We supply equipment to rehabilitation clinics, where one therapist often has to manage heavy patients alone.
We need a gait rehabilitation robot: a treadmill with powered leg supports that move the patient's legs, and harness hoisting that carries part of the body weight.

1. Volume is 20 machines a year. Build cost, assembled, is to stay under €35,000.
2. Patients weigh up to 135 kg. The next patient must be harnessed and lifted from a wheelchair beside the machine while another trains. The hook must reach 600 mm beyond the platform's edge and rise 600 mm within a minute.
3. Weight relief is adjustable up to 70 kg. It may change by no more than 100 N either way as the body rises and falls 15 mm in walking. A collapsing patient may sink 200 mm at most.
4. The hips move 25° forward and 15° back, and the knees bend from 0 to 65°. Walking speed is 0.2 to 3 km/h, for six hours a day, indoors.
5. It fits 360 to 460 mm from hip to knee, the same from knee to ankle, and hips 310 to 430 mm wide. Changing patients takes no tools.
6. The walking surface is at least 500 x 1,400 mm, with a step up of 180 mm at most.
7. It stands on 1.6 x 2.3 m under a 3 m ceiling. Room for hoisting beside it and a free-standing patient screen are extra.
8. Total mass is at most 375 kg, screen included, for clinic floors and goods lifts.
9. Supply is a 220 V, 16 A socket, 3 kW at most, with the patient side isolated from the mains.
10. Patient and therapist each have an emergency stop within reach. With the power out, one therapist can still lower a patient.
11. Where thigh and lower-leg parts close on each other, keep the 25 mm finger gap of ISO 13854.
12. It carries our therapist's monitor, which has a VESA 100 mount.

# The design

**What the patient does to the machine**

A patient of 135 kg weighs 1,324 N. Three cases govern: hanging at full reach beside the machine, collapsing in mid-step, and having a heavy leg swung forward. For a caught fall I allow 2.1 kN at the hook, an estimate to be tested.

**Two jibs, with the machinery behind the patient**

One hoist would be occupied by whoever is training, so there are two. An overhead beam reaching 600 mm past both sides of a 1,100 mm base would be 2.3 m long. Two folding jibs reach as far and swing in over the machine.

Each jib has links of 420 and 250 mm on a post 590 mm from the centreline. Straight out, the hook is 590 + 670 - 550 = 710 mm beyond the base. Tipping about the feet, 519 mm out, takes 1,324 x 0.741 = 981 N m. Even a 350 kg machine resists with 350 x 9.81 x 0.519 = 1,782 N m.

Leg supports held from the front would block therapist and wheelchair. The cabinet therefore stands behind the patient, with a tower on either side of the hips, and a carriage reaches forward through two slots in the panel.

**Relief that follows the step**

Counterweights for 70 kg on each side would add 140 kg. Instead, each post stands on a long spring of 5.3 N/mm over a screw-driven nut. A 15 mm rise changes the relief by 5.3 x 15 = 80 N. Half the travel at twice the rate would give 160 N and fail.

Relief of 70 kg compresses the spring by 687 / 5.3 = 130 mm, which leaves 20 mm of the 150 mm travel for the step. Two dampers give 1,600 N together at 0.4 m/s, more than the patient's weight, and the post then lands on a 10 mm rubber ring.

**Carrying a hook 670 mm off its post**

A caught fall bends the post with 2.1 x 0.67 = 1.41 kN m. The 60 x 60 x 4 tube has a section modulus of about 14.5 cm³, so it sees 97 MPa square on and at most 137 MPa across its corners. That suits S355.

Roller cages 300 mm apart react 1.41 / 0.3 = 4.7 kN, against rollers rated 7 kN. The post's unhardened wall then sees about 790 MPa of contact pressure, so its denting and wear must be worked out before release. Eccentric axles take up the tube's tolerance, so the post needs no machining along its length. The 35 mm shoulder pin sees 334 MPa nominal at its root and is 42CrMo4, which yields at about 650 MPa; fatigue at the root's 1 mm fillet is still to be calculated. It carries two tapered roller bearings, and the elbow has the same pair.

Spring plungers lock both joints every 20°. One lever with a pull cord frees them.

**One screw drive, used three times**

Both lifts and the carriage use a 200 W gearmotor of 15:1 on a Tr24 x 5 screw. At 200 rpm it moves 16.7 mm/s. With about 7.6 N m at the screw and 32 % efficiency, it pushes 2π x 7.6 x 0.32 / 0.005 = 3.1 kN. A lift needs about 1.6 kN. At that efficiency the screw holds its load by itself, and the motor's brake backs it up.

The carriage and legs weigh about 59 kg. They ride on two springs of 2.75 N/mm over their nut and float 25 mm up and down, because hips held at a fixed height would fight the stance leg.

**Hip and knee torque in a slim leg**

A servo and reducer on the joint's axis would stand far out beside the patient, and four precision reducers would weigh on the cost. I lay the drive along the limb instead. A 400 W servo turns a 16 x 5 ball screw through a 1:1 toothed belt, and the screw pushes a 60 mm lever. All four joints use this module.

The screw gives about 1,390 N rated and 2,800 N at the drive's limit. The hip's lever arm falls to 51 mm at full flexion, which leaves 71 and 143 N m. The knee's falls to 44 mm, giving 61 and 123 N m.

The worst holding load on the hip is a straight, long, heavy leg at 30°: (20.5 kg x 0.2 m + 16 kg x 0.67 m) x 9.81 x 0.5 = 73 N m, held for a moment. At the required 25° it is 61 N m. The masses include my estimate of 15 kg for each powered leg. A trapezoidal screw at 32 % would need nearly three times the motor torque.

The side plates are 8 mm 6061, and the knuckles and knee bars are 7075. A steel land on the stop bar keeps the knee from overextending. Sliding bars set the leg lengths in 10 mm steps, with star knobs whose dog points enter a row of holes.

**Keeping body weight out of the leg drives**

The shoe stands on a 6 mm plate whose rubber tread lies on the belt, so weight goes straight to the deck. At push-off, weight on the plate's front edge, 185 mm ahead of the ankle, puts 1,324 x 185 / 32 = 7.7 kN on the ankle stop. That is a hardened 12 mm dowel, loaded 4.1 mm outside the ankle bar, so it sees 7,650 x 4.1 / 170 = 185 MPa of bending. The plate's 5052 slot takes 7,650 / (12 x 5.7) = 112 MPa at each such step; whether it wears is to be tested.

**Belt and deck**

The rollers are 1,693 mm apart under a 550 mm belt. The deck is 18 mm plywood with a waxed phenolic sheet. If only 300 mm of its length carries the patient across the 652 mm between screws, it sees 13 MPa.

The 750 W servo, through 5:1 and 1.9:1, turns the 60 mm roller at 316 rpm, or 3.6 km/h. With friction of 0.3 the roller needs 12 N m and has about 20.

**Making twenty a year**

This volume pays for no moulds, so shapes come from stock and general machines:
- **Base and portal:** mainly sawn S235 box tube, drilled in jigs and welded, with sleeves wherever bolts would crush a tube.
- **Covers:** laser-cut 5052, bent where needed.
- **Jib links and leg knuckles:** milled aluminium, with bored seats. The legs' side plates are laser-cut, and their bearing seats and holes are finished on the mill.
- **Leg shells:** printed resin, 2.5 mm thick and split so that they close round the drive. The cuffs stand on aluminium spacers that pass through the shell, so the resin carries hardly any drive force.

**Power, stops and cables**

A 3 kVA transformer isolates the machine. Its 23 kg hangs in the left column, 640 mm above the floor. Four stop buttons, on the armrests and the cabinet sides, act through a safety relay on two contactors in series.

A motor cable and a sensor cable run to each powered joint through the panel slots, along the carriage, and down in a free loop. Motors, screws, rails, bearings, dampers and drives are bought.

**Assembly and service**

The portal is lowered onto ledges on the base, shimmed and bolted. Each lift is built on the bench with its cages, spring and motor, then lowered into its tower. The legs then hang on by two M10 screws each, and the jibs follow. Plugged hatches in the towers give access for greasing the screw, gauging nut wear and cranking by hand.

**Check against the brief**

1. Cost: not costed; prices for parts and labour must settle it before release. The shared drives, ball screws and mould-free shells serve it.
2. Hoisting: met. Reach is 710 mm, and a 135 kg patient rises about 645 mm between the limit switches. A 600 mm lift takes about 45 s, including taking up the spring.
3. Relief: 70 kg is met, with 73 kg available while 15 mm of travel is left for the step. The spring changes by 80 N, but friction in rollers and dampers comes on top, so the 100 N is to be tested. So is the sinking, about 160 mm.
4. Motion: angles met, at 30° forward, 20° back and 0 to 80°. The belt meets 3 km/h, and 0.2 km/h with its servo at about 170 rpm, but the knee misses the upper speed. A 1 m stride with a 60° swing then needs about 314°/s, and the drive gives 238°/s, enough to about 2.3 km/h. As the joints share one module, faster gearing would cut the hip's rated torque to 54 N m, so only the knees must get a faster belt. At 1.33:1 they reach 238 x 1.33 = 317°/s, barely the estimated need, with 61 / 1.33 = 46 N m rated; whether that speed, that torque and 4,000 rpm at the screw will do is to be worked out. Six-hour duty and the torque needed in walking are to be tested.
5. Fit: sizes met, at 360 to 470 mm with the stop of point 11, 350 to 480 mm, and 294 to 454 mm between hip covers, all set by star knobs. Changing without tools is missed for the cuffs: moving one 11 mm forward or back takes a hex key. Hand-worked latches, clear of the leg, must replace those screws; their strength is to be worked out.
6. Walking surface: met, at 550 x 1,589 mm over the deck. The platform is 160 mm high.
7. Room: met. The machine is 1,340 mm wide over the head plates, about 1,460 mm with the load cells' cables as laid, about 2,060 mm deep, and about 2.73 m high with a jib fully raised.
8. Mass: missed. My tally is 400 to 430 kg; the long base and the transformer are the main causes. Shedding up to 55 kg would take an aluminium base and portal, at more cost, so I ask the buyer: can your floors and goods lifts bear 430 kg?
9. Supply: isolation met. The five servos total 2,350 W at rating; with one lift and the screen that is 2,350 + 200 + 70 = 2,620 W before losses. Below 87 % efficiency it passes 3 kW, so the controller must cap the servos' total power; the draw from the socket is then to be tested.
10. Stops and lowering: met. Hold-to-run buttons lower the lifts on battery: 200 W for 48 s is under 3 Wh of its 168 Wh. Until a stop is reset, only the hand crank does.
11. Finger gap: met for thighs from 360 mm. At the shortest setting, 350 mm, the shells keep 25 mm, but the brush strips on the knee leave 24 mm. The knee bar's track must therefore stop at 360 mm, the shortest thigh in the brief.
12. Monitor: met, by a VESA 100 plate.

Two weak spots remain. Unless the hip is flexed, a deeply bent knee can put the foot into the rear wall, so the controller must forbid it. One controller fault could still crush a foot, so an independent check of both joint angles must trip the safety relay before the foot reaches the wall. As the contactors leave the drives' shared DC bus charged, the relay must also block the leg drives' output and set their brakes. The 20° locks also leave the hook about 40 mm off the belt's centreline when it is level with the hips. The jib's outer link must shrink from 250 to 208 mm, which centres the hook and still reaches 668 mm beyond the base.

The model below still lacks these changes. I won't release it without the angle check, the power cap, the 360 mm stop, the knee belts, the cuff latches and the shorter jib link; the mass waits for the buyer's answer.

design.py (build123d, millimetres) builds the pieces and their assembly, and ends with product, the parts list, where each made piece names the folder of its shop programs. Part 1 of 6:

FILE: design.py
"""Gait rehabilitation robot: treadmill, two powered leg orthoses on a carriage, and two lifting jibs with harnesses."""

import math
from collections import defaultdict
from functools import cache

from build123d import *


X, Y, Z = Vector(1, 0, 0), Vector(0, 1, 0), Vector(0, 0, 1)
SIDES = {"left": -1, "right": 1}
BOTH = (-1, 1)
PITCH = {3: 0.5, 4: 0.7, 5: 0.8, 6: 1, 8: 1.25, 10: 1.5, 12: 1.75, 16: 2}
CLEAR = {3: 3.4, 4: 4.5, 5: 5.5, 6: 6.6, 8: 9, 10: 11}
LEAD_IN, BEARING_GRIP, DOWEL_GRIP, PATIENT_KG = 0.5, 0.02, 0.03, 135
FINGER_GAP = 25  # ISO 13854
RIVET_HOLE = {4: 6, 6: 9}

# Base
BASE_W, BASE_FRONT, SKIRT_Z, PLATFORM_Z = 1100, -1350, 55, 160
BASE_REAR = 700
COVER_T, OPENING_W, OPENING_FRONT = 3, 702, -1241
BEAM_W, BEAM_H, BEAM_WALL = 40, 100, 2
BEAM_TOP = PLATFORM_Z - COVER_T
BEAM_Z, BEAM_FOOT = BEAM_TOP - BEAM_H / 2, BEAM_TOP - BEAM_H
SIDE_BEAM_X, OUTER_BEAM_X, FRAME_FRONT, SHIM_T = 370, 519, BASE_FRONT + 2 * COVER_T, 1
BAY_X, BEAM_FACE_X = SIDE_BEAM_X - BEAM_W / 2, OUTER_BEAM_X + BEAM_W / 2
FRAME_X = BEAM_FACE_X + SHIM_T
CROSS_TUBE_H, CROSS_TUBE_YS, OUTRIGGER_YS, PORTAL_SEAT_T = 30, (-900, -480, -75, 525), (-75, 330), 8
FOOT_YS, FOOT_PAD_T = (-1270, -300, 600), 16
PLATFORM_SCREW_YS, FRONT_SCREW_XS = (-1230, -680, -130), (-280, 280)

# Treadmill
BELT_W, BELT_T, DECK_TOP = 550, 2, 152
DECK_T, SLIP_T = 19, 1  # the deck with its slide sheet
ROLLER_D, ROLLER_BORE, ROLLER_L, IDLER_Y, DRIVE_Y = 60, 44, 600, -1248, 445  # the running belt is stretched by 0.4 %
ROLLER_SEAT, ROLLER_SEAT_L, SPIGOT_D, SPIGOT_L, SPIGOT_GRIP = 47 - BEARING_GRIP, 14, 47, 25, 0.08  # seat of a 6204, and the pulley's spigot
ROLLER_Z = DECK_TOP - ROLLER_D / 2
AXLE_L, TENSION_X, TENSION_BOLT_L, TAKE_UP, AXLE_BLOCK_YS, AXLE_BLOCK_HOLES = 646, 314, 70, 22, (-42, 30), (-26, 16)
AXLE_SCREW_YS = [y + s * k for y, s in ((IDLER_Y, 1), (DRIVE_Y, -1)) for k in AXLE_BLOCK_HOLES]
DECK_Y, DECK_ENDS, DECK_W, SPACER_H = -415, (-784, 805), 690, 10
DECK_SCREW_X, DECK_SCREW_YS = 326, [300 * k - 750 for k in range(6)]
STRIP_W, STRIP_L, STRIP_H, STRIP_OUT = 68, 1650, PLATFORM_Z - DECK_TOP, BAY_X - DECK_SCREW_X
ANGLE_LEG, ANGLE_WALL, ANGLE_L = 35, 4, 1540
RIBS, RIB_PITCH, RIB_ANGLE, RIB_DEPTH, RIB_TIP = 8, 2.34, 40, 2.1, 0.5  # ISO 9982 section PJ
RIB_ZS = [RIB_PITCH * (k - (RIBS - 1) / 2) for k in range(RIBS)]
DRIVE_BELT_X, ROLLER_PULLEY_D, ROLLER_PULLEY_W, MOTOR_PULLEY_D = 290, 76, 20, 40
BELT_MOTOR_Y, BELT_MOTOR_Z, MOTOR_PLATE_X, MOTOR_PLATE_T = 600, 140, 264, 8
GUARD_Y, GUARD_SCREW_YS, FLOOR_CABLES = 384, (410, 630), ((-310, 620), (-280, 620))
SERVO_HOLE = 70 / 2 / math.sqrt(2)  # 70 bolt circle of the 60 servo flange and the 80 gearhead

# Portal and cabinet
TOWER, TOWER_WALL, PORTAL_TOP = 100, 3, 1604
POST_X = FRAME_X + TOWER / 2
TUBE, TIE_H, TIE_WALL, TIE_Y, MID_TIE_Z = 40, 80, 2, 365, 1000
TOP_TIE_Z, UPRIGHT_X, UPRIGHT_Y, CABINET_X = PORTAL_TOP - TIE_H / 2, FRAME_X + TUBE / 2, TIE_Y + TIE_H / 2, FRAME_X + TUBE
REAR_Y, REAR_WALL = BASE_REAR - TUBE / 2, 1.5  # the rear posts and their tie carry only panels
PORTAL_BOLT, SLEEVE_D, SLEEVE_WALL = 25, {6: 12, 8: 14, 12: 18}, 2  # sleeves keep bolts from crushing the tubes
TOWER_BOLTS, UPRIGHT_BOLTS = [(k * PORTAL_BOLT, BEAM_Z) for k in BOTH], [(UPRIGHT_Y, BEAM_Z + k * PORTAL_BOLT) for k in BOTH]
PANEL_T, NICHE_X, COLUMN_Y, UPPER_Y, UPPER_FOOT = 1.5, 430, TOWER / 2, 242, 590
HOOD_Y, HOOD_Z = 400, 190
LOWER_Y, SLOPE_Z = 600, 828  # the niche falls back behind the legs, so that the longest clear it at toe off
STUD_X, STUD_ZS = 400, (MID_TIE_Z, 1550)
COLUMN_SCREW_X, COLUMN_SCREW_ZS = 553, (220, 860, 1500)
LOWER_SCREW_X, LOWER_SCREW_ZS = 412, (230, 550)
PANEL_SCREW_ZS, TOP_SCREW_YS = (200, 811, 1422), (100, 650)
BUTTON_Y, STOP_BUTTON_Z, RESET_Z, LOWERING_Z, BUTTON_HOLE, BUTTON_L = 130, 1250, 1175, 1100, 22.5, 42  # 22 mm pilot devices
PENDANT_AT, CRANK_AT = (260, 1250), (130, 800)
FAN_AT, INLET_AT, EARTH_AT, PANEL_EARTH_AT, EARTH_STUD_L = (0, 1450), (-250, 260), (-250, 1010), (-200, 340), 14
BASE_EARTH_AT, PORTAL_EARTH_AT = (-150, REAR_Y, BEAM_TOP), (-420, TIE_Y + TUBE, MID_TIE_Z)
POLE_D, POLE_WALL, POLE_Y, POLE_TOP, POLE_FOOT_T, POLE_SCREW_X = 40, 1.5, TIE_Y + TUBE / 2, 2300, 4, 45
MONITOR_W, MONITOR_H, MONITOR_Z, VESA, POLE_CLIP_ZS = 490, 305, 2265, 100, (1900, 2050)

# Screw drive of lifts and carriage
SCREW_D, SCREW_LEAD, SCREW_RATIO = 24, 5, 15
BLOCK_H, BLOCK_BACK, BLOCK_HOLE, BLOCK_BOLT_X, BLOCK_BOLT_ZS = 80, TOWER / 2 - TOWER_WALL, 24, 16, (-58, -22)
LIFT_BLOCK_Z, CARRIAGE_BLOCK_Z, LIFT_SCREW_L, CARRIAGE_SCREW_L = 368, MID_TIE_Z + BLOCK_H / 2, 900, 370
NUT_HOLE, NUT_FLANGE_T, WEAR_GAP, SAFETY_NUT_L, OVERRIDE_Z = 17, 10, 2, 20, -45
HATCH_D, HATCH_ZS, LIFT_LEAD_Z = 32, (LIFT_BLOCK_Z - BLOCK_H + OVERRIDE_Z, LIFT_BLOCK_Z + 30), 175
LIMIT_X, LIMIT_L, LIMIT_LEAD, KEY_W = 570, 50, 10, 4
END_WASHER_D, END_WASHER_T, END_THREAD_L = 28, 4, 16

# Post and jib
POST, POST_WALL, POST_L, HEAD_T, HEAD_W, HEAD_L, HEAD_FRONT = 60, 4, 1320, 12, 160, 400, -50
HEAD_HOLES = [(s * 40, y) for s in BOTH for y in (170, 290)]
HEAD_Z, HEAD_RANGE = {"left": 2440, "right": 1950}, (1935, 2600)
SWING, SWING_RANGE = {"left": -40, "right": -60}, (-200, -20)
ELBOW, ELBOW_RANGE = {"left": 40, "right": 0}, 120
BAR_TURN = {"left": 0, "right": 15}
CAGE_H, CAGE_ZS, CAGE_SCREW_Y, CAGE_SCREW_Z, COLLAR_T, COLLAR_HOLE = 38, (PORTAL_TOP, PORTAL_TOP - 300), 27, -7, 6, 39
CAGE_RELIEF, CAGE_SHIM_T, CAGE_SHIM_YS = 2.7, 2.5, (21, 42.5)
GUIDE_ROLLER_D, GUIDE_ROLLER_L, GUIDE_AXLE_L, GUIDE_ROLLER_ZS = 14, 40, 64, (-18, -27)
AXLE_HEAD_D, AXLE_TIP_D, ECCENTRIC, GUIDE_PLAY, AXLE_LOCK_Y = 9, 7, 0.4, 0.05, 26
PLUG_T, PLUG_HOLE, SLIDER_W, SLIDER_T, NUT_PLATE_W, NUT_PLATE_T, ROD_D, ROD_AT, SEAT_W, SEAT_T = 8, 22.5, 86, 12, 90, 20, 8, 20.5, 50, 6
CORNER_AT, SPRING_ROD_D, DAMPER_D, DAMPER_L, LANDING_T, REBOUND_L, HEAD_BUFFER_T, ROD_WASHER_T = 36, 10, 15, 185, 10, 12, 6, 2
# The relief spring gives 5.3 N/mm: it carries post, jib and harness as fitted, and 80 kg more at the end of its travel.
RELIEF_TRAVEL, RELIEF_D, RELIEF_WIRE, RELIEF_COILS, RELIEF_FITTED, RELIEF_FREE = 150, 44, 5.5, 31, 370, 426
RELIEF_GAP = RELIEF_TRAVEL + LANDING_T
SEAT_ROD_L, SPRING_ROD_L, SLIDER_DROP = RELIEF_FITTED - RELIEF_GAP - SLIDER_T, RELIEF_GAP + NUT_PLATE_T + REBOUND_L, HEAD_T + POST_L + PLUG_T
NUT_DROP, LIFT_RANGE = SLIDER_DROP + SLIDER_T + RELIEF_GAP + NUT_PLATE_T, (HEAD_RANGE[0], HEAD_RANGE[1] + RELIEF_TRAVEL)  # the nut runs on by the spring's travel
LIMIT_ZS = (LIFT_RANGE[0] - NUT_DROP + LIMIT_LEAD, LIFT_RANGE[1] - NUT_DROP + NUT_PLATE_T - LIMIT_LEAD)  # they see the nut plate that far before the stops
JIB_L, JIB_W, JIB_T, JIB_Z, HUB_D = 420, 60, 52, 16, 80
FLY_L, FLY_W, FLY_T, FLY_HUB_D = 250, 45, 50, 76
JIB_END, CHEEK_T, DISC_D = JIB_L - 44, 15, 124
CHEEK_HOLES, CHEEK_DOWELS = [(x, y) for x in (-105, -62) for y in (-18, 18)], (-108, -58)
TAPER_BORE, TAPER_D, TAPER_W, TAPER_CUP, TAPER_GAP = 35, 62, 18, 14, 10  # ISO 355 32007 bearings, back to back
TAPER_SEAT, TAPER_PIN = TAPER_D - BEARING_GRIP, TAPER_BORE + BEARING_GRIP
TAPER_CORNER = 1  # the corner of the 32007's bore, and so the largest fillet that it seats over
PIN_FLANGE_T, PIN_CIRCLE = 14, 62
INDEX_STEP, SWING_INDEX_R, ELBOW_INDEX_R, TAIL_W, TAIL_T, TAIL_BOSS_D, SWING_STOP_D = 20, 58, 52, 30, 35, 24, 12
LEVER_X, LEVER_SCREWS, LEVER_TIP, LEVER_PULL, PLUNGER_LIFT = 130, (22, 48), (15, 85), 25, 9
CORD_X, CORD_OUT, CORD_DROP = 90, 65, 780
BOWDEN_BOW = {"left": (75, 110), "right": (-46, 84)}  # y and z of the bow in the elbow's Bowden cable, its slack for the whole range
PARKED = {"release left": LEVER_PULL, "swing left": -80, "elbow left": -40}  # the left jib, swung clear of the treadmill
BAR_L, BAR_D, BAR_HOOK_X, LINK_PITCH = 520, 30, 240, 84
EYE_DROP, BAR_EYE_RISE, RING_DROP, BAR_LUG_T = 33, 48, 36, 8
BAR_DROP = EYE_DROP + 3 * LINK_PITCH + BAR_EYE_RISE

# Harness; heights are taken down from the strap rings
WEB_W, WEB_T, PADDED_T, RISER_L, RISER_GAP, STRAP_LEAN = 50, 2, 4, 420, 1, 15
KEEPER_DROP, KEEPER_L, BUCKLE_DROP, BUCKLE_L, GROIN_AT = 40, 22, 331, 80, 620
BUCKLE_Y, LOCK_BAR_L, TONGUE_BAR, HEM_L, PAWL_W, PAWL_ZS = -12, 20, 22, 25, 10, (10, 20)
HARNESS_RANGE = (BUCKLE_DROP - BUCKLE_L + LOCK_BAR_L - RISER_L + HEM_L, BUCKLE_DROP - BUCKLE_L - KEEPER_DROP - KEEPER_L / 2)
SEAM_L, HOOK_GAP = 1.5 * WEB_W, 0.5
CHEST_W, CHEST_D, CHEST_H, CHEST_SEAM_X, CHEST_DROP, CROTCH_DROP = 450, 220, 145, -50, 720, 1110
LOOP_W, LOOP_DROP = 156, {"left": 1430, "right": 1150}

# Carriage
HIP_X, HIP_Y, HIP_Z, THIGH_L, SHANK_L = 233, -60, 1005, 400, 360
CARRIAGE_RANGE, WIDTH_RANGE, THIGH_RANGE, SHANK_RANGE = (-85, 215), (-30, 50), (350, 470), (350, 480)
RAISED = {"carriage": 130}  # the soles are lifted off the belt
HIP_RANGE, KNEE_RANGE, ANKLE_RANGE = (-30, 20), (0, 80), 20
GUIDE_H, RUNNER_L, RUNNER_HOLES, RAIL_PITCH = 30, 78, [(a, b) for a in (-18, 18) for b in (-16, 16)], 60  # size 20 profile rail
RAIL_X, RAIL_Z, RAIL_BAR_W, RAIL_BAR_D, RAIL_BAR_ZS = 120, 1165, 30, 50, (840, 1585)
RAIL_BAR_BOLT_ZS = [z + k for z in (MID_TIE_Z, TOP_TIE_Z) for k in (-22, 2)]
TIE_BOLTS = [(s * RAIL_X, z) for s in BOTH for z in RAIL_BAR_BOLT_ZS] + [(s * BLOCK_BOLT_X, CARRIAGE_BLOCK_Z + z) for s in BOTH for z in BLOCK_BOLT_ZS]
RAIL_Y, PLATE_T, WEB_D = TIE_Y - RAIL_BAR_D, 12, 60  # the webs hold both plates more than a finger's gap from the panel between them
CARRIAGE_Y = RAIL_Y - GUIDE_H - PLATE_T
CROSS_Y, CARRIAGE_SCREW_Y = CARRIAGE_Y - WEB_D - PLATE_T, TIE_Y - BLOCK_BACK
RUNNER_ZS, WEB_X, WEB_ZS, WEB_DOWEL_ZS = (1005, 1195), 70, (995, 1055, 1115), (1025, 1085)
WEB_BAR_T, WEB_H, PANEL_SLOT_XS = 20, 150, (57, 103)
BRACKET_Z, BRACKET_W, BRACKET_T, BRACKET_SCREW_XS = 1322, 192, 25, (-85, -45, 45, 85)
# Two float springs of 2.75 N/mm ride on the nut and carry the whole carriage at any height, so that the hips rise and fall with each step; each trim washer adds 8 N.
FLOAT, FLOAT_D, FLOAT_WIRE, FLOAT_COILS, FLOAT_FITTED, FLOAT_FREE = 25, 32, 3.5, 24, 141, 247
TRIM_WASHERS, TRIM_T, STOP_TUBE_D = 3, 3, 22
FLOAT_GAP = FLOAT_FITTED + TRIM_WASHERS * TRIM_T
FLOAT_RODS, FLOAT_SWITCH, FLOAT_ROD_L, FLOAT_STOP_T = [(s * 38, 0) for s in BOTH], (68, 0), FLOAT_GAP + BRACKET_T + FLOAT, 4
PANEL_SLOT_ZS = [WEB_ZS[1] + end + s * (WEB_H / 2 + FLOAT + FINGER_GAP) for s, end in zip(BOTH, CARRIAGE_RANGE)]
CARRIER_Z = BRACKET_Z - FLOAT_GAP - NUT_PLATE_T
CARRIAGE_LIMIT_Y, CARRIAGE_LIMIT_ZS = 345, (CARRIER_Z + CARRIAGE_RANGE[0], CARRIER_Z + NUT_PLATE_T + CARRIAGE_RANGE[1])
WIDTH_RAIL_ZS, SLIDE_T, SLIDE_W = (965, 1055), 15, 90
WIDTH_RAIL_X, WIDTH_KNOB_Z = HIP_X + sum(WIDTH_RANGE) / 2, sum(WIDTH_RAIL_ZS) / 2
WIDTH_STOP_XS, WIDTH_STOP_Z = [HIP_X + r + s * (RUNNER_L / 2 + 6.5) for s, r in zip(BOTH, WIDTH_RANGE)], WIDTH_RAIL_ZS[1] + 18
SLIDE_Y = CROSS_Y - GUIDE_H - SLIDE_T
ARM, ARM_Z, ARM_NOSE, ARM_HOLE, STEM_SCREW_Y, STEM_SEAT = 70, 1121, 45, 22, 17, 6
REST_X, REST_W, REST_H, REST_WALL, REST_Z, REST_FRONT = 388, 80, 60, 3, 1052, -200
REST_ANGLE_T, REST_FOOT, REST_SCREWS, REST_SCREW_YS = 6, 870, [(x, z) for x in (-16, 16) for z in (935, 1010)], (-15, 140)
REST_STOP_Y, REST_LEAD_Y = -160, 155
STRUT_D, STRUT_WALL, STRUT_L, STRUT_RISE = 18, 2, 238, 40
PAD_Z, PAD_Y, PAD_SCREW_Z, PAD_SCREW_X, PAD_FORK, PAD_TAB = 1050, 125, 84, 25, 66, 50
CABLE_X, CABLE_ZS, CLEAT_AT = 90, (1060, 1090, 1120), (300, 900)  # the top lead passes under the nut carrier at the end of the float

# Leg module; its origin is the joint's axis
LEVER, KNEE_LEVER_TILT, BAR_T, BAR_W, BAR_REACH, BOSS_D, SHAFT_D = 60, 40, 25, 30, 302, 48, 24
FORK_IN, FORK_T, JOINT_SEAT = 32, 8, 37 - BEARING_GRIP
FORK_OUT = FORK_IN + FORK_T
TRUNNION, TRUNNION_D, TRUNNION_DEPTH, TRUNNION_COLLAR_T, PIVOT_BUSH_D = (-54, -248), 10, 14, 1.5, 12
ROD_FORCES, LEAST_LEVER = (1390, 2800), {"hip": 51, "knee": 44}  # newtons at the servo's rated torque and at the drive's limit; levers at the ends of the range
STOP_R, STOP_ANGLE, STOP_D, STOP_LAND_D, STOP_LAND_X, FORK_SLOT, FORK_DEPTH = 36, -38, 16, 19, 4, 12.2, 29.5
LUG_AT, LUG_R = 31, {"hip": 8, "knee": 7}
KNEE_OVERRUN, KNEE_PAD_ZS = 1, (28, 34)  # the bent knee's stop lies that far past its range, on a pad that runs out between these heights
TRACK_W, TRACK_FLOOR, LENGTH_STEP, DOG_D, DOG_L, DOG_TURNS = 12.5, 6, 10, 5, 8, 7 * 360
GUIDE_ZS, GUIDE_BOLTS, KNOB_Z = (-235, -165), [(y, z) for y in (-20.5, 20.5) for z in (-223, -177)], -215
SHELL_SCREW_ZS = {"top": 26, "upper": -48, "middle": -138, "lower": -250}
BELT_CENTRES, PULLEY_D, PULLEY_Z, BALL_LEAD, ROCKER_HOLE, BELT_TAKE_UP = 115, 37, -23, 5, 16, 3
SENSOR_Z, TUBE_Z, TUBE_L, BALL_NUT_CIRCLE, SHOE_T = -30, -52, 94, 38, 8
ENCODER_SCREW_Y, ENCODER_GAP = 26, 3
SHELL_T, SHELL_FRONT, SHELL_REAR, SHELL_FOOT, SHELL_IN, SHELL_R = 2.5, -90, 102, {"thigh": -286.5, "shank": -300}, -56, 10
THIGH_FRONT_FOOT, SHANK_HEAD_R, KNEE_CORNER_R = -294, 38, 24
THIGH_OUT, THIGH_WAIST, SHANK_OUT, SEAM_X, HIP_SEAM_X, HIP_SEAM_Z, SEAM = 107, 92, 75, 5, 14, -66, 0.6
STRAP_ZS, STRAP_IN, STRAP_R = {"thigh": -108, "shank": -168}, {"thigh": -217, "shank": -202}, 70
CUFF_T, CUFF_H, CUFF_FRONT, CUFF_PAD_T, CUFF_STEP, CUFF_Z = 6, 78, -62, 8, 11, -228
CUFF_X, CUFF_SPACER_D = SHELL_IN - 0.5, 15  # the cuffs stand on metal spacers, clear of the shells
CUFF_FORMS = {"thigh": (100, 55, -135), "shank": (93, 48, -100)}  # y of the back, its radius, and its reach from the shell
CUFF_FLAP_Y, STRAP_LAP, STRAP_SCREW_Z = -54, 25, 14
CUFF_SCREWS = [(y, z) for y in (-22, 22) for z in (-30, 30)]
THIGH_BOOT, SHANK_BOOT = (70, 0), (51, -113)
SOLE, SOLE_YS, SOLE_W, STIRRUP_T, TREAD_T = 80, (-185, 75), 170, 6, 4
ANKLE_STOP_R, ANKLE_STOP_D, ANKLE_STOP_L, ANKLE_STOP_PLAY = 32, 12, 30, 0.3
ANKLE_PIN_D, ANKLE_BUSH_D, ANKLE_FLANGE_D, ANKLE_FLANGE_T, ANKLE_HOLE, ANKLE_SPAN = 16, 18, 78, 6, 13, BAR_T + 2.2
FOOT_X, FOOT_W, FOOT_STRAP_W, FOOT_STRAPS = -104, 108, 38, {"Instep strap": (-50, 85), "Toe strap": (-140, 50)}  # y and height of each strap
HEEL_Y, HEEL_R, HEEL_SCREWS = 20, 45, [(s * 42, 42) for s in BOTH]
ANCHOR_EYE, ANCHOR_R, BAR_ANCHOR_Z, STIRRUP_ANCHOR_YS, STIRRUP_ANCHOR_Z = 15, 5.5, 42, (-130, -150, -170), -52
# The lifter spring holds the toes up with 1.8, 2.8 or 3.8 N m, by the hole that its anchor is in.
LIFTER_D, LIFTER_WIRE, LIFTER_COILS, LIFTER_FITTED, LIFTER_FREE = 18, 2, 34, 148, 102

# Electrics: width, height, depth, and the (x, z) of each on the plate
GEAR_Y, GEAR_T, GEAR_WINDOW_Z = TIE_Y + TUBE, 4, 1252
GEAR_SCREWS = [(x, z) for x in (-360, 360) for z in (MID_TIE_Z, TOP_TIE_Z)]
GEAR = {
    "Leg servo drive": (45, 160, 150, [(x, 1400) for x in (-230, -160, 160, 230)]),
    "Belt servo drive": (55, 160, 170, [(320, 1400)]),
    "Brake resistor": (40, 160, 22, [(-330, 1400)]),
    "Motion controller": (200, 150, 60, [(0, 1400)]),
    "Screw driver": (35, 110, 75, [(x, 1120) for x in (-355, -305, 355)]),
    "Power supply": (85, 125, 130, [(-220, 1120)]),
    "Mains filter": (60, 110, 45, [(-120, 1120)]),
    "Fuse block": (40, 90, 70, [(88, 1120)]),
    "Contactor": (45, 80, 85, [(-35, 1120), (35, 1120)]),
    "Safety relay": (30, 100, 110, [(300, 1120)]),
}
STOP_BOARD, STOP_BOARD_AT, STOP_BOARD_HOLES = (140, 90), (190, 1120), [(x, y) for x in (-65, 0, 65) for y in (-40, 40)]
STOP_PLUGS = {"supply": (-50, 36), "contactor 1": (-24, 36), "contactor 2": (24, 36), "fan": (50, 36), "relay": (10, 2), "controller": (-40, -16), "reset": (44, -16),
              "stop left": (-47, -36), "armrest left": (-19, -36), "armrest right": (19, -36), "stop right": (47, -36)}
BATTERY_X, BATTERY_Y, BATTERY_HOLE, BATTERY_H, TERMINAL_H = 502, 566, 75, 160, 10
TOROID_D, TOROID_H, TOROID_POT_H, TOROID_X, TOROID_Y, TOROID_Z, TOROID_PLATE_T, TOROID_PLATE_H = 260, 115, 105, -567, 210, 640, 4, 80

# Screen cart
CART_AT, CART_TURN, CART_POLE_X, SCREEN_W, SCREEN_H, SCREEN_Z = (-1605, -135), 33, 78, 970, 560, 1410
SHELF_ZS, CASTORS = (690, 895), [(s * x, y) for s in BOTH for x, y in ((400, -350), (300, 290))]

STEEL, POST_STEEL, STAINLESS, ALU, ALU_SHEET = "mild steel S235", "structural steel S355", "stainless steel 304", "aluminium 6061-T6", "aluminium 5052-H32"
WHITE, GREY, BLACK, LIME = "#dde4ea paint", "#c9d0da paint", "#17171a paint", "#b5d22a paint"


# ---------------------------------------------------------------- features

pieces = {}


def made(name, material, finish, **more):
    """Lists the function's piece as made in the shop."""
    def enter(function):
        pieces[name] = {"folder": function.__name__.removeprefix("make_"), "material": material, "finish": finish, **more}
        return cache(function)
    return enter


def bought(name, sold_as, finish, grams, threads=(), **more):
    """Lists the function's piece as bought."""
    def enter(function):
        pieces[name] = {"bought": sold_as, "finish": finish, "grams": grams, **({"threads": list(threads)} if threads else {}), **more}
        return cache(function)
    return enter


def thread(d, start, way, length, male=False, pitch=None):
    return {"male": male, "d": d, "pitch": pitch or PITCH[d], "from": list(Vector(start)), "to": list(Vector(start) + way * length)}


def aim(point, way, across=None):
    """A place at the point whose z runs along way."""
    return Plane(origin=point, z_dir=way, x_dir=across or (Y if abs(Vector(way).X) > 0.9 else X)).location


def span(size, middle=0):
    return middle - size / 2, middle + size / 2


def polar(radius, angle):
    return radius * math.cos(math.radians(angle)), radius * math.sin(math.radians(angle))


def square(half, z=0):
    return [(a * half, b * half, z) for a in BOTH for b in BOTH]


def block(xs, ys, zs, mode=Mode.ADD):
    with Locations(tuple(sum(v) / 2 for v in (xs, ys, zs))):
        Box(*(abs(v[1] - v[0]) for v in (xs, ys, zs)), mode=mode)


def rods(d, points, way, length, mode=Mode.ADD):
    with Locations(*[aim(p, way) for p in points]):
        Cylinder(d / 2, length, align=(Align.CENTER, Align.CENTER, Align.MIN), mode=mode)


def holes(d, points, way, depth):
    rods(d, points, way, depth, Mode.SUBTRACT)


def tapped(d, points, way, depth):
    """Blind tapped holes, with the core hole three pitches deeper."""
    holes(d, points, way, depth)
    holes(round(d - PITCH[d] + 0.01, 1), points, way, depth + 3 * PITCH[d])


def sunk(d, mouth, points, way):
    """A 90 degree countersink or lead-in on holes of diameter d."""
    with Locations(*[aim(p, way) for p in points]):
        Cone(mouth / 2, d / 2, (mouth - d) / 2, align=(Align.CENTER, Align.CENTER, Align.MIN), mode=Mode.SUBTRACT)


def sunk_holes(d, points, way, depth):
    """Clearance holes for ISO 10642 screws."""
    holes(CLEAR[d], points, way, depth)
    sunk(CLEAR[d], 2.24 * d, points, way)


def seat(d, point, way, depth):
    """A bore for a bearing or a pin, with its lead-in."""
    holes(d, [point], way, depth)
    sunk(d, d + 2 * LEAD_IN, [point], way)


def prism(face, plane, ends, mode=Mode.ADD):
    extrude(plane.offset(ends[0]) * face, ends[1] - ends[0], dir=plane.z_dir, mode=mode)


def turned(*profile):
    """Revolves the (radius, z) outline about z."""
    revolve(Plane.XZ * outline(profile), Axis.Z)


def ring(bore, d, zs, edge=0.0):
    (z0, z1), r = zs, d / 2
    rim = [(r - edge, z0), (r, z0 + edge), (r, z1 - edge), (r - edge, z1)] if edge else [(r, z0), (r, z1)]
    turned((bore / 2, z0), *rim, (bore / 2, z1))


def outline(corners):
    """A face through corners (u, v) or (u, v, radius)."""
    points, ends, edges = [Vector(c[:2]) for c in corners], [], []
    for k, (corner, p) in enumerate(zip(corners, points)):
        radius = corner[2] if len(corner) > 2 else 0
        back, on = (points[k - 1] - p).normalized(), (points[(k + 1) % len(points)] - p).normalized()
        half = math.radians(back.get_angle(on)) / 2
        ends.append((p + back * radius / math.tan(half), p + on * radius / math.tan(half)))
        if radius:
            edges.append(Edge.make_three_point_arc(ends[k][0], p + (back + on).normalized() * radius * (1 / math.sin(half) - 1), ends[k][1]))
    edges += [Edge.make_line(ends[k - 1][1], ends[k][0]) for k in range(len(ends)) if (ends[k - 1][1] - ends[k][0]).length > 1e-6]
    return Face(Wire.combine(edges)[0])


def oblong(us, vs, radius=0):
    return outline([(us[0], vs[0], radius), (us[1], vs[0], radius), (us[1], vs[1], radius), (us[0], vs[1], radius)])


def wrapped(circles, inset=0):
    """The face inside a taut band round circles (u, v, radius), which are listed anticlockwise; one of negative radius presses it in."""
    circles = [(Vector(u, v), r - inset) for u, v, r in circles]
    pairs = list(zip(circles, circles[1:] + circles[:1]))
    ways = [math.degrees(math.atan2((b - a).Y, (b - a).X) - math.acos((ra - rb) / (b - a).length)) for (a, ra), (b, rb) in pairs]
    edges = []
    for k, ((a, ra), (b, rb)) in enumerate(pairs):
        turn = (ways[k] - ways[k - 1]) % 360 - 360 * (ra < 0)
        edges.append(Edge.make_three_point_arc(*(a + Vector(polar(ra, ways[k] - turn * f)) for f in (1, 0.5, 0))))
        edges.append(Edge.make_line(a + Vector(polar(ra, ways[k])), b + Vector(polar(rb, ways[k]))))
    return Face(Wire(edges))


def folded(path, t, radius):
    """The section of a bent sheet that lies to the left of the path; a third number in a corner is its own inside radius."""
    points = [Vector(p[:2]) for p in path]
    normals = [Z.cross(b - a).normalized() for a, b in zip(points, points[1:])]
    near, far = [], []
    for k, p in enumerate(points):
        before, after = normals[max(k - 1, 0)], normals[min(k, len(normals) - 1)]
        r = path[k][2] if len(path[k]) > 2 else radius
        radii = (0, 0) if k in (0, len(normals)) else (r + t, r) if before.cross(after).Z > 0 else (r, r + t)
        q = p + (before + after) * t / (1 + before.dot(after))
        near.append((p.X, p.Y, radii[0]))
        far.append((q.X, q.Y, radii[1]))
    return outline(near + far[::-1])


def box_tube(w, h, wall, plane, ends):
    prism(oblong(span(w), span(h), 2 * wall), plane, ends)
    prism(oblong(span(w - 2 * wall), span(h - 2 * wall), wall), plane, ends, Mode.SUBTRACT)


def upright_plate(face, t, mode=Mode.ADD):
    """A plate drawn in x and z, from y = 0 to t."""
    prism(face, Plane.XZ, (-t, 0), mode)


def other_hand(shape):
    with BuildPart() as part:
        add(shape)
        mirror(about=Plane.YZ, mode=Mode.REPLACE)
    return part.part


def plain_ring(bore, d, length, edge=0.0):
    with BuildPart() as part:
        ring(bore, d, (0, length), edge)
    return part.part


# ---------------------------------------------------------------- standard parts

CAP_HEAD = {3: (5.5, 2.5), 4: (7, 3), 5: (8.5, 4), 6: (10, 5), 8: (13, 6), 10: (16, 8)}
BUTTON_HEAD = {3: (5.7, 2), 4: (7.6, 2.5), 5: (9.5, 3), 6: (10.5, 4), 8: (14, 5), 10: (17.5, 6)}
FLATS = {4: 7, 6: 10, 8: 13, 10: 16, 12: 18, 16: 24}
STANDARDS = {"Cap screw": "ISO4762", "Button screw": "ISO7380", "Sunk screw": "ISO10642", "Bolt": "ISO4017", "Set screw": "ISO4026",
             "Hex nut": "ISO4032", "Thin nut": "ISO4035", "Lock nut": "ISO7040", "Washer": "ISO7089", "Dowel": "ISO2338", "Clinch nut": "CLINCH", "Standoff": "STANDOFF", "Magnet": "MAGNET"}


def hexagon(flats, zs, mode=Mode.ADD):
    prism(outline([polar(flats / math.sqrt(3), 60 * k) for k in range(6)]), Plane.XY, zs, mode)


def shank(d, length):
    tip = min(0.12 * d, 0.6)
    return (0, -length), (d / 2 - tip, -length), (d / 2, tip - length)


def make_cap_screw(d, length):
    head, key = CAP_HEAD[d]
    with BuildPart() as part:
        turned(*shank(d, length), (d / 2, 0), (head / 2, 0), (head / 2, 0.9 * d), (0.45 * head, d), (0, d))
        hexagon(key, (0.45 * d, d), Mode.SUBTRACT)
    return part.part


def make_button_screw(d, length):
    head, key = BUTTON_HEAD[d]
    with BuildPart() as part:
        turned(*shank(d, length), (d / 2, 0), (head / 2, 0), (head / 2, 0.08 * d), (0.45 * head, 0.22 * d), (0.23 * head, 0.55 * d), (0, 0.55 * d))
        hexagon(key, (0.22 * d, d), Mode.SUBTRACT)
    return part.part


def make_sunk_screw(d, length):
    with BuildPart() as part:
        turned(*shank(d, length), (d / 2, -0.62 * d), (1.12 * d, 0), (0, 0))
        hexagon(round(0.62 * d), (-0.44 * d, 0), Mode.SUBTRACT)
    return part.part


def make_bolt(d, length):
    with BuildPart() as part:
        turned(*shank(d, length), (d / 2, 0), (0, 0))
        hexagon(FLATS[d], (0, 0.625 * d))
    return part.part


def make_set_screw(d, length):
    with BuildPart() as part:
        turned(*shank(d, length), (d / 2, 0), (0, 0))
        hexagon(d / 2, (-3, 0), Mode.SUBTRACT)
    return part.part


def make_nut(d, height, collar=0):
    with BuildPart() as part:
        hexagon(FLATS[d], (0, height))
        if collar:
            turned((0, height), (0.47 * FLATS[d], height), (0.4 * FLATS[d], height + collar), (0, height + collar))
        holes(d, [(0, 0, 0)], Z, height + collar)
    return part.part


def make_clinch_nut():
    with BuildPart() as part:
        turned((2, -0.9), (2.7, -0.9), (2.7, 0), (3.95, 0), (3.95, 2), (2, 2))
    return part.part


# ---------------------------------------------------------------- base and treadmill

def battery_holes():
    return [(0, BATTERY_Y + s * BATTERY_HOLE, BEAM_H / 2) for s in BOTH]


@made("Side beam", STEEL, BLACK)
def make_side_beam():
    with BuildPart() as part:
        box_tube(BEAM_H, BEAM_W, BEAM_WALL, Plane.ZX, (FRAME_FRONT + BEAM_W, BASE_REAR - BEAM_W))
        holes(RIVET_HOLE[4], [(0, y, BEAM_H / 2) for y in PLATFORM_SCREW_YS], -Z, BEAM_WALL)
        holes(RIVET_HOLE[6], battery_holes(), -Z, BEAM_WALL)
        holes(RIVET_HOLE[4], [(0, y, -BEAM_H / 2) for y in GUARD_SCREW_YS], Z, BEAM_WALL)
        holes(SLEEVE_D[8], [(-BEAM_W / 2, y, ROLLER_Z - BEAM_Z) for y in AXLE_SCREW_YS], X, BEAM_W)
    return part.part


@made("Outer beam", STEEL, BLACK)
def make_outer_beam():
    with BuildPart() as part:
        box_tube(BEAM_H, BEAM_W, BEAM_WALL, Plane.ZX, (FRAME_FRONT, BASE_REAR))
        holes(RIVET_HOLE[4], [(0, y, BEAM_H / 2) for y in PLATFORM_SCREW_YS], -Z, BEAM_WALL)
        holes(RIVET_HOLE[6], battery_holes(), -Z, BEAM_WALL)
        holes(18, [(0, y, -BEAM_H / 2) for y in FOOT_YS], Z, BEAM_WALL)
        holes(SLEEVE_D[12], [(-BEAM_W / 2, y, z - BEAM_Z) for y, z in TOWER_BOLTS + UPRIGHT_BOLTS], X, BEAM_W)
        holes(RIVET_HOLE[6], [(-BEAM_W / 2, REAR_Y, 0)], X, BEAM_W)
    return part.part


@made("Front beam", STEEL, BLACK)
def make_front_beam():
    with BuildPart() as part:
        box_tube(BEAM_W, BEAM_H, BEAM_WALL, Plane.YZ, span(2 * OUTER_BEAM_X - BEAM_W))
        holes(RIVET_HOLE[4], [(x, 0, BEAM_H / 2) for x in FRONT_SCREW_XS], -Z, BEAM_WALL)
        holes(16, [(s * TENSION_X, -BEAM_W / 2, ROLLER_Z - BEAM_Z) for s in BOTH], Y, BEAM_W)  # the key reaches the tension bolts here
    return part.part


@made("Rear beam", STEEL, BLACK)
def make_rear_beam():
    with BuildPart() as part:
        box_tube(BEAM_W, BEAM_H, BEAM_WALL, Plane.YZ, span(2 * OUTER_BEAM_X - BEAM_W))
        holes(RIVET_HOLE[4], [(0, BEAM_W / 2, 0)], -Y, BEAM_WALL)
    return part.part


@made("Outrigger", STEEL, BLACK)
def make_outrigger():
    with BuildPart() as part:
        box_tube(TUBE, TIE_H, BEAM_WALL, Plane.YZ, span(OUTER_BEAM_X - SIDE_BEAM_X - BEAM_W))
        holes(4, [(0, 0, -TIE_H / 2)], Z, BEAM_WALL)  # vent
    return part.part


@made("Cross tube", STEEL, BLACK)
def make_cross_tube():
    with BuildPart() as part:
        box_tube(TUBE, CROSS_TUBE_H, BEAM_WALL, Plane.YZ, span(2 * BAY_X))
        holes(4, [(0, 0, -CROSS_TUBE_H / 2)], Z, BEAM_WALL)  # vent
    return part.part


@made("Deck angle", STEEL, BLACK)
def make_deck_angle():
    with BuildPart() as part:
        prism(outline([(0, 0), (ANGLE_LEG, 0), (ANGLE_LEG, ANGLE_WALL), (ANGLE_WALL, ANGLE_WALL), (ANGLE_WALL, ANGLE_LEG), (0, ANGLE_LEG)]), Plane.YZ, span(ANGLE_L))
        holes(RIVET_HOLE[6], [(x, STRIP_OUT, 0) for x in DECK_SCREW_YS], Z, ANGLE_WALL)
    return part.part


def sleeve(bolt, length):
    return plain_ring(SLEEVE_D[bolt] - 2 * SLEEVE_WALL, SLEEVE_D[bolt], length)


@made("Post sleeve", STEEL, WHITE)
def make_post_sleeve():
    return sleeve(6, TUBE)


@made("Screw sleeve", STEEL, BLACK)
def make_screw_sleeve():
    return sleeve(8, TUBE)


@made("Portal sleeve", STEEL, BLACK)
def make_portal_sleeve():
    return sleeve(12, TUBE)


@made("Tower sleeve", STEEL, WHITE)
def make_tower_sleeve():
    return sleeve(12, TOWER)


@bought("Rivet nut M4", "flush blind rivet nut M4 x 11", "zinc steel", 1.2, [thread(4, (0, 0, 0), Z, 11)])
def make_rivet_nut_m4():
    return plain_ring(4, RIVET_HOLE[4], 11)


@bought("Rivet nut M6", "flush blind rivet nut M6 x 14", "zinc steel", 3, [thread(6, (0, 0, 0), Z, 14)])
def make_rivet_nut_m6():
    return plain_ring(6, RIVET_HOLE[6], 14)


@made("Foot pad", STEEL, BLACK)
def make_foot_pad():
    with BuildPart() as part:
        block(span(30), span(60), (-FOOT_PAD_T, 0))
        holes(16, [(0, 0, 0)], -Z, FOOT_PAD_T)
    return part.part


@made("Portal seat", STEEL, BLACK)
def make_portal_seat():
    """A ledge under the outer beam, on which the portal lands with its bolt holes in line."""
    with BuildPart() as part:
        block(span(50), span(30), (-PORTAL_SEAT_T, 0))
    return part.part


@bought("Levelling foot", "levelling foot M16 x 60, pad 70", "black rubber", 260, [thread(16, (0, 0, 22), Z, 58, True)], material="steel")
def make_levelling_foot():
    with BuildPart() as part:
        turned((0, 0), (35, 0), (35, 8, 2), (12, 16), (8, 16), (8, 80), (0, 80))
        hexagon(19, (16, 22))
    return part.part


@made("Motor plate", STEEL, BLACK)
def make_motor_plate():
    front, rear = CROSS_TUBE_YS[-1] - 12 - BELT_MOTOR_Y, BASE_REAR - BEAM_W - BELT_MOTOR_Y
    foot = BEAM_FOOT + CROSS_TUBE_H - BELT_MOTOR_Z
    with BuildPart() as part:
        prism(outline([(front, foot), (rear, foot), (rear, 45, 10), (-45, 45, 10), (front, foot + 20, 10)]), Plane.YZ, (0, MOTOR_PLATE_T))
        with BuildSketch(Plane.YZ):  # slots let the motor tension its belt
            SlotCenterToCenter(6, 41)
            with GridLocations(2 * SERVO_HOLE, 2 * SERVO_HOLE, 2, 2):
                SlotCenterToCenter(6, CLEAR[6])
        extrude(amount=MOTOR_PLATE_T, mode=Mode.SUBTRACT)
    return part.part


BELT_SERVO = "AC servo gear motor 220 V 750 W 3000 rpm with encoder and 5:1 planetary gearhead"


@bought("Belt motor", BELT_SERVO, BLACK, 4400, [thread(6, p, -Z, 12) for p in square(SERVO_HOLE)])
def make_belt_motor():
    with BuildPart() as part:
        rods(80, [(0, 0, 0)], -Z, 90)
        prism(oblong(span(80), span(80), 10), Plane.XY, (-230, -90))
        block(span(24), (40, 54), (-220, -180))  # sockets
        rods(40, [(0, 0, 0)], Z, 3)
        holes(6, square(SERVO_HOLE), -Z, 12)
        holes(19.1, [(0, 0, 3)], -Z, 43)
    return part.part


@bought("Belt motor shaft", BELT_SERVO, "steel", 175)
def make_belt_motor_shaft():
    with BuildPart() as part:
        ring(0, 19, (-40, 40), LEAD_IN)
        block(span(19), (8.5, 10), (10, 40), Mode.SUBTRACT)
    return part.part


def ribbed(radius):
    """The (radius, z) outline of a pulley's grooves, with z rising."""
    mouth = RIB_TIP / 2 + RIB_DEPTH * math.tan(math.radians(RIB_ANGLE / 2))
    return [p for z in RIB_ZS for p in ((radius, z - mouth), (radius - RIB_DEPTH, z - RIB_TIP / 2), (radius - RIB_DEPTH, z + RIB_TIP / 2), (radius, z + mouth))]


@bought("Motor pulley", "ribbed belt pulley 8PJ 40, bore 19", "steel", 170, [thread(6, (0, 20, 0), -Y, 10.5)])
def make_motor_pulley():
    r = MOTOR_PULLEY_D / 2
    with BuildPart() as part:
        turned((9.5, -12), (r, -12), *ribbed(r), (r, 12), (9.5, 12))
        holes(6, [(0, 20, 0)], -Y, 20)
    return part.part


@made("Roller pulley", ALU, "aluminium")
def make_roller_pulley():
    """The drive roller's end: it holds the bearing, and its spigot is pressed into the tube clear of that seat."""
    r, end, bore, spigot = ROLLER_PULLEY_D / 2, ROLLER_PULLEY_W / 2, ROLLER_SEAT / 2, (SPIGOT_D + SPIGOT_GRIP) / 2
    floor, tip = end - ROLLER_SEAT_L, -end - SPIGOT_L
    with BuildPart() as part:
        turned((14, tip), (spigot - LEAD_IN, tip), (spigot, tip + 1), (spigot, -end), (r - LEAD_IN, -end), (r, LEAD_IN - end), *ribbed(r), (r, end - LEAD_IN), (r - LEAD_IN, end),
               (bore + LEAD_IN, end), (bore, end - LEAD_IN), (bore, floor), (20, floor), (20, floor - 1), (14, floor - 1))
    return part.part


def roller_end(end, d, depth):
    """The (radius, z) outline of a roller's end with its seat, from outside in."""
    return [(ROLLER_D / 2, end - LEAD_IN), (ROLLER_D / 2 - LEAD_IN, end), (d / 2 + LEAD_IN, end), (d / 2, end - LEAD_IN), (d / 2, end - depth), (ROLLER_BORE / 2, end - depth)]


def roller(top):
    with BuildPart() as part:
        turned(*top, *[(r, -z) for r, z in roller_end(ROLLER_L / 2, ROLLER_SEAT, ROLLER_SEAT_L)[::-1]])
    return part.part


@made("Roller", ALU, "aluminium")
def make_roller():
    return roller(roller_end(ROLLER_L / 2, ROLLER_SEAT, ROLLER_SEAT_L))


@made("Drive roller", ALU, "aluminium")
def make_drive_roller():
    return roller(roller_end(ROLLER_L / 2 - ROLLER_PULLEY_W, SPIGOT_D, SPIGOT_L + 1))


@made("Roller axle", "steel C45", "blackened steel")
def make_roller_axle():
    end, shoulder = AXLE_L / 2, ROLLER_L / 2 - 14
    half = [(12.5, shoulder), (10, shoulder), (10, end - 1), (9, end), (0, end)]
    with BuildPart() as part:
        turned(*half, *[(r, -z) for r, z in half[::-1]])
        holes(8, [(-10, 0, s * TENSION_X) for s in BOTH], X, 20)
    return part.part


@made("Axle block", ALU, "aluminium")
def make_axle_block():
    """The axle's end slides in its pocket, both ways from where it is drawn; x = 0 lies on the beam."""
    width, (back, mouth), end = BAY_X - ROLLER_L / 2 - 2, AXLE_BLOCK_YS, -10 - TAKE_UP
    with BuildPart() as part:
        block((0, width), AXLE_BLOCK_YS, span(40))
        prism(outline([(end, -10.1, 6), (mouth, -10.1), (mouth, 10.1), (end, 10.1, 6)]), Plane.YZ, (BAY_X - AXLE_L / 2 - 0.2, width), Mode.SUBTRACT)
        holes(CLEAR[8], [(BAY_X - TENSION_X, back, 0)], Y, 16)
        tapped(8, [(0, y, 0) for y in AXLE_BLOCK_HOLES], X, 18)
    return part.part


@bought("Tension bolt", f"socket cap screw M8 x {TENSION_BOLT_L}, threaded to the head", "blackened steel", 28, [thread(8, (0, 0, 0), -Z, TENSION_BOLT_L, True)], material="steel")
def make_tension_bolt():
    return make_cap_screw(8, TENSION_BOLT_L)


def endless_belt(circles, t, width):
    with BuildPart() as part:
        prism(wrapped(circles, -t), Plane.XY, span(width))
        prism(wrapped(circles), Plane.XY, span(width), Mode.SUBTRACT)
    return part.part


@bought("Running belt", "endless treadmill belt 550 x 3560, PVC on polyester", "black rubber", 4400, material="rubber")
def make_running_belt():
    return endless_belt([(0, 0, ROLLER_D / 2), (IDLER_Y - DRIVE_Y, 0, ROLLER_D / 2)], BELT_T, BELT_W)


@bought("Drive belt", "ribbed belt 8PJ 495", "black rubber", 35, material="rubber")
def make_drive_belt():
    return endless_belt([(0, 0, ROLLER_PULLEY_D / 2), (BELT_MOTOR_Y - DRIVE_Y, BELT_MOTOR_Z - ROLLER_Z, MOTOR_PULLEY_D / 2)], 3, RIBS * RIB_PITCH)  # only its back is drawn


def deck_layer(t):
    with BuildPart() as part:
        prism(oblong(DECK_ENDS, span(DECK_W), 10), Plane.XY, (-t, 0))
        holes(7, [(x, s * DECK_SCREW_X, 0) for x in DECK_SCREW_YS for s in BOTH], -Z, t)
    return part.part


@made("Deck", "plywood", BLACK)
def make_deck():
    return deck_layer(DECK_T - SLIP_T)


@made("Slide sheet", "phenolic laminate", "black plastic")
def make_slide_sheet():
    """The running belt slides on it; it is waxed at assembly."""
    return deck_layer(SLIP_T)


@made("Soft spacer", "rubber NR", "black rubber")
def make_soft_spacer():
    return plain_ring(10, 32, SPACER_H)


@made("Rigid spacer", ALU, "aluminium")
def make_rigid_spacer():
    return plain_ring(10, 32, SPACER_H)

STRIP_HOLLOW = [(STRIP_W - 5, STRIP_H), (STRIP_W - 6, 3.5), (STRIP_OUT + 10, 3.5), (STRIP_OUT + 9, STRIP_H)]
STRIP_SECTION = [(STRIP_OUT - y, STRIP_H - z) for y, z in ((STRIP_W, STRIP_H), *STRIP_HOLLOW, (0, STRIP_H), (0, 0), (12, 0), (13, 1), (STRIP_W - 9, 1), (STRIP_W - 8, 0), (STRIP_W - 2, 0), (STRIP_W, 2))]


@made("Edge strip", "aluminium 6063-T6", "#1b1d2a paint")
def make_edge_strip():
    points = [(x, 0, STRIP_H - 1) for x in DECK_SCREW_YS]
    with BuildPart() as part:
        prism(outline(STRIP_SECTION), Plane.YZ, span(STRIP_L))
        holes(CLEAR[6], points, -Z, STRIP_H)
        sunk(CLEAR[6], 13.44, points, -Z)
    return part.part


@made("Nip guard", ALU_SHEET, "aluminium")
def make_nip_guard():
    """Hangs from the deck inside the running belt, and keeps fingers from the drive roller."""
    with BuildPart() as part:
        prism(folded([(0, DECK_T + 5 - ROLLER_D), (0, 0), (-25, 0)], PANEL_T, 2), Plane.YZ, span(2 * (BAY_X - ANGLE_LEG - 5)))
    return part.part


@made("Belt guard", ALU_SHEET, BLACK)
def make_belt_guard():
    """Shuts the drive's bay from below, and up to the deck on each side of the running belt."""
    top = DECK_TOP - DECK_T - BEAM_FOOT - 2
    with BuildPart() as part:
        prism(folded([(GUARD_Y, top), (GUARD_Y, 0), (GUARD_Y + 20, 0)], PANEL_T, 2), Plane.YZ, span(2 * BAY_X - 4))
        block(span(BELT_W + 14), span(10, GUARD_Y), (CROSS_TUBE_H, top), Mode.SUBTRACT)
        prism(oblong(span(2 * (BAY_X + BEAM_W)), (GUARD_Y + 10, REAR_Y), 5), Plane.XY, (0, PANEL_T))
        holes(5, [(s * SIDE_BEAM_X, y, 0) for s in BOTH for y in GUARD_SCREW_YS], Z, PANEL_T)
        holes(16, [(*p, 0) for p in FLOOR_CABLES], Z, PANEL_T)
    return part.part


def platform_cover(rear):
    inner, outer, drop, bend = OPENING_W / 2, BASE_W / 2, SKIRT_Z - PLATFORM_Z, 2 * COVER_T
    relief = bend + COVER_T
    with BuildPart() as part:
        prism(folded([(outer, drop), (outer, 0), (inner, 0)], COVER_T, COVER_T), Plane.XZ, (TOWER / 2 + 1, -BASE_FRONT - relief))
        prism(folded([(BASE_FRONT + 20, 0), (BASE_FRONT, 0), (BASE_FRONT, drop)], COVER_T, COVER_T), Plane.YZ, (inner, outer - relief))
        block((inner, outer), (BASE_FRONT, BASE_FRONT + COVER_T), (drop, -relief))
        block((outer - COVER_T, outer), (BASE_FRONT + COVER_T + 0.5, BASE_FRONT + 20), (drop, -relief))
        block((inner, FRAME_X - 1), (-TOWER, rear), (-COVER_T, 0))
        holes(5, [(x, y, 0) for x in (SIDE_BEAM_X, OUTER_BEAM_X) for y in PLATFORM_SCREW_YS], -Z, COVER_T)
    return part.part


@made("Platform cover right", ALU_SHEET, GREY)
def make_platform_cover_right():
    return platform_cover(BATTERY_Y - BATTERY_HOLE - 14)


@made("Platform cover left", ALU_SHEET, GREY)
def make_platform_cover_left():
    return other_hand(platform_cover(REAR_Y))


@made("Front cover", ALU_SHEET, GREY)
def make_front_cover():
    with BuildPart() as part:
        prism(folded([(OPENING_FRONT - BASE_FRONT, 0), (0, 0), (0, SKIRT_Z - PLATFORM_Z)], COVER_T, COVER_T), Plane.YZ, span(OPENING_W - 2))
        holes(5, [(x, FRAME_FRONT + BEAM_W / 2 - BASE_FRONT, 0) for x in FRONT_SCREW_XS], -Z, COVER_T)
    return part.part


# ---------------------------------------------------------------- portal and cabinet

@made("Tower right", STEEL, WHITE)
def make_tower_right():
    """The tube's weld seam lies in its front wall, which nothing inside comes near."""
    half = TOWER / 2
    with BuildPart() as part:
        box_tube(TOWER, TOWER, TOWER_WALL, Plane.XY, (BEAM_FOOT, PORTAL_TOP))
        holes(SLEEVE_D[12], [(-half, *p) for p in TOWER_BOLTS], X, TOWER)
        holes(CLEAR[8], [(s * BLOCK_BOLT_X, half, LIFT_BLOCK_Z + z) for s in BOTH for z in BLOCK_BOLT_ZS], -Y, TOWER_WALL)
        holes(4, [(COLUMN_SCREW_X - POST_X, half, z) for z in COLUMN_SCREW_ZS], -Y, TOWER_WALL)
        holes(8, [(LIMIT_X - POST_X, half, z) for z in LIMIT_ZS], -Y, TOWER_WALL)
        holes(16, [(LIMIT_X - POST_X, half, LIFT_LEAD_Z)], -Y, TOWER_WALL)
        holes(CLEAR[6], [(half, s * CAGE_SCREW_Y, z + CAGE_SCREW_Z) for s in BOTH for z in CAGE_ZS], -X, TOWER_WALL)
        holes(HATCH_D, [(half, 0, z) for z in HATCH_ZS], -X, TOWER_WALL)  # for the hand crank, and to grease the screw and gauge the nut's wear
    return part.part


@made("Tower left", STEEL, WHITE)
def make_tower_left():
    return other_hand(make_tower_right())


@made("Upright", STEEL, WHITE)
def make_upright():
    with BuildPart() as part:
        box_tube(TUBE, TIE_H, BEAM_WALL, Plane.XY, (BEAM_FOOT, PORTAL_TOP - TUBE))
        holes(SLEEVE_D[12], [(-TUBE / 2, 0, z) for _, z in UPRIGHT_BOLTS], X, TUBE)
        holes(RIVET_HOLE[4], [(TUBE / 2, 0, z) for z in PANEL_SCREW_ZS], -X, BEAM_WALL)
    return part.part


@made("Rear post", STEEL, WHITE)
def make_rear_post():
    with BuildPart() as part:
        box_tube(TUBE, TUBE, REAR_WALL, Plane.XY, (BEAM_FOOT, PORTAL_TOP - TUBE))
        holes(SLEEVE_D[6], [(-TUBE / 2, 0, BEAM_Z)], X, TUBE)
        holes(RIVET_HOLE[4], [(-TUBE / 2, 0, z) for z in PANEL_SCREW_ZS], X, TUBE)
        holes(RIVET_HOLE[4], [(0, TUBE / 2, z) for z in PANEL_SCREW_ZS], -Y, REAR_WALL)
    return part.part


@made("Side rail", STEEL, WHITE)
def make_side_rail():
    """Takes the jib's moment from the tower's foot to the upright."""
    with BuildPart() as part:
        box_tube(TIE_H, TUBE, BEAM_WALL, Plane.ZX, (COLUMN_Y, TIE_Y))
        holes(4, [(0, (COLUMN_Y + TIE_Y) / 2, -TIE_H / 2)], Z, BEAM_WALL)  # vent
    return part.part


@bought("Shim washer", "shim washer 13 x 30, 1 thick or to suit", "stainless steel", 4.5)
def make_shim_washer():
    return plain_ring(13, 30, SHIM_T)


def shim(width, bolts):
    """Dropped into the gap between base and portal, it stands on the portal's seat with its holes in line; its thickness is chosen to suit."""
    with BuildPart() as part:
        block((0, SHIM_T), span(width), (BEAM_FOOT, BEAM_TOP))
        holes(13, [(0, *p) for p in bolts], X, SHIM_T)
    return part.part


@made("Tower shim", STAINLESS, "stainless steel")
def make_tower_shim():
    return shim(80, TOWER_BOLTS)


@made("Post shim", STAINLESS, "stainless steel")
def make_post_shim():
    return shim(30, [(0, BEAM_Z + k * PORTAL_BOLT) for k in (-1, 0, 1)])


@made("Top rail", STEEL, WHITE)
def make_top_rail():
    with BuildPart() as part:
        box_tube(TUBE, TUBE, BEAM_WALL, Plane.ZX, (COLUMN_Y, BASE_REAR))
        holes(RIVET_HOLE[4], [(0, y, TUBE / 2) for y in TOP_SCREW_YS], -Z, BEAM_WALL)
        holes(RIVET_HOLE[4], [(-TUBE / 2, TOP_SCREW_YS[0], 0)], X, TUBE)
    return part.part


def tie(z):
    box_tube(TUBE, TIE_H, TIE_WALL, Plane.YZ, span(2 * FRAME_X))
    holes(SLEEVE_D[8], [(x, -TUBE / 2, k - z) for x, k in TIE_BOLTS if abs(k - z) < TIE_H], Y, TUBE)
    holes(RIVET_HOLE[4], [(x, TUBE / 2, 0) for x, k in GEAR_SCREWS if k == z], -Y, TIE_WALL)


@made("Middle tie", STEEL, WHITE)
def make_middle_tie():
    with BuildPart() as part:
        tie(MID_TIE_Z)
    return part.part


@made("Top tie", STEEL, WHITE)
def make_top_tie():
    with BuildPart() as part:
        tie(TOP_TIE_Z)
        holes(RIVET_HOLE[6], [(s * POLE_SCREW_X, 0, TIE_H / 2) for s in BOTH], -Z, TIE_WALL)
    return part.part


@made("Rear tie", STEEL, WHITE)
def make_rear_tie():
    with BuildPart() as part:
        box_tube(TUBE, TUBE, REAR_WALL, Plane.YZ, span(2 * FRAME_X))
        holes(RIVET_HOLE[4], [(0, TUBE / 2, 0)], -Y, REAR_WALL)
    return part.part


@made("Panel stud", STEEL, WHITE)
def make_panel_stud():
    with BuildPart() as part:
        rods(12, [(0, 0, 0)], Z, TIE_Y - UPPER_Y - PANEL_T)
        tapped(5, [(0, 0, 0)], Z, 11)
    return part.part


@made("Column shell right", ALU_SHEET, WHITE)
def make_column_shell_right():
    lap, back = COLUMN_SCREW_X + 7, LOWER_Y + PANEL_T
    with BuildPart() as part:
        prism(folded([(LOWER_SCREW_X - 14, back), (NICHE_X, back), (NICHE_X, COLUMN_Y), (lap, COLUMN_Y)], PANEL_T, 2), Plane.XY, (PLATFORM_Z + 0.5, PORTAL_TOP))
        block((FRAME_X - 6, lap), (COLUMN_Y, COLUMN_Y + PANEL_T), (PORTAL_TOP - TUBE - 6, PORTAL_TOP), Mode.SUBTRACT)
        holes(5, [(COLUMN_SCREW_X, COLUMN_Y, z) for z in COLUMN_SCREW_ZS], Y, PANEL_T)
        holes(5.4, [(LOWER_SCREW_X, back, z) for z in LOWER_SCREW_ZS], Y, PANEL_T)
        block((NICHE_X - 40, NICHE_X + 5), (TIE_Y - 14, back + 5), (SLOPE_Z - 78, PORTAL_TOP), Mode.SUBTRACT)
    return part.part


@made("Column shell left", ALU_SHEET, WHITE)
def make_column_shell_left():
    return other_hand(make_column_shell_right())
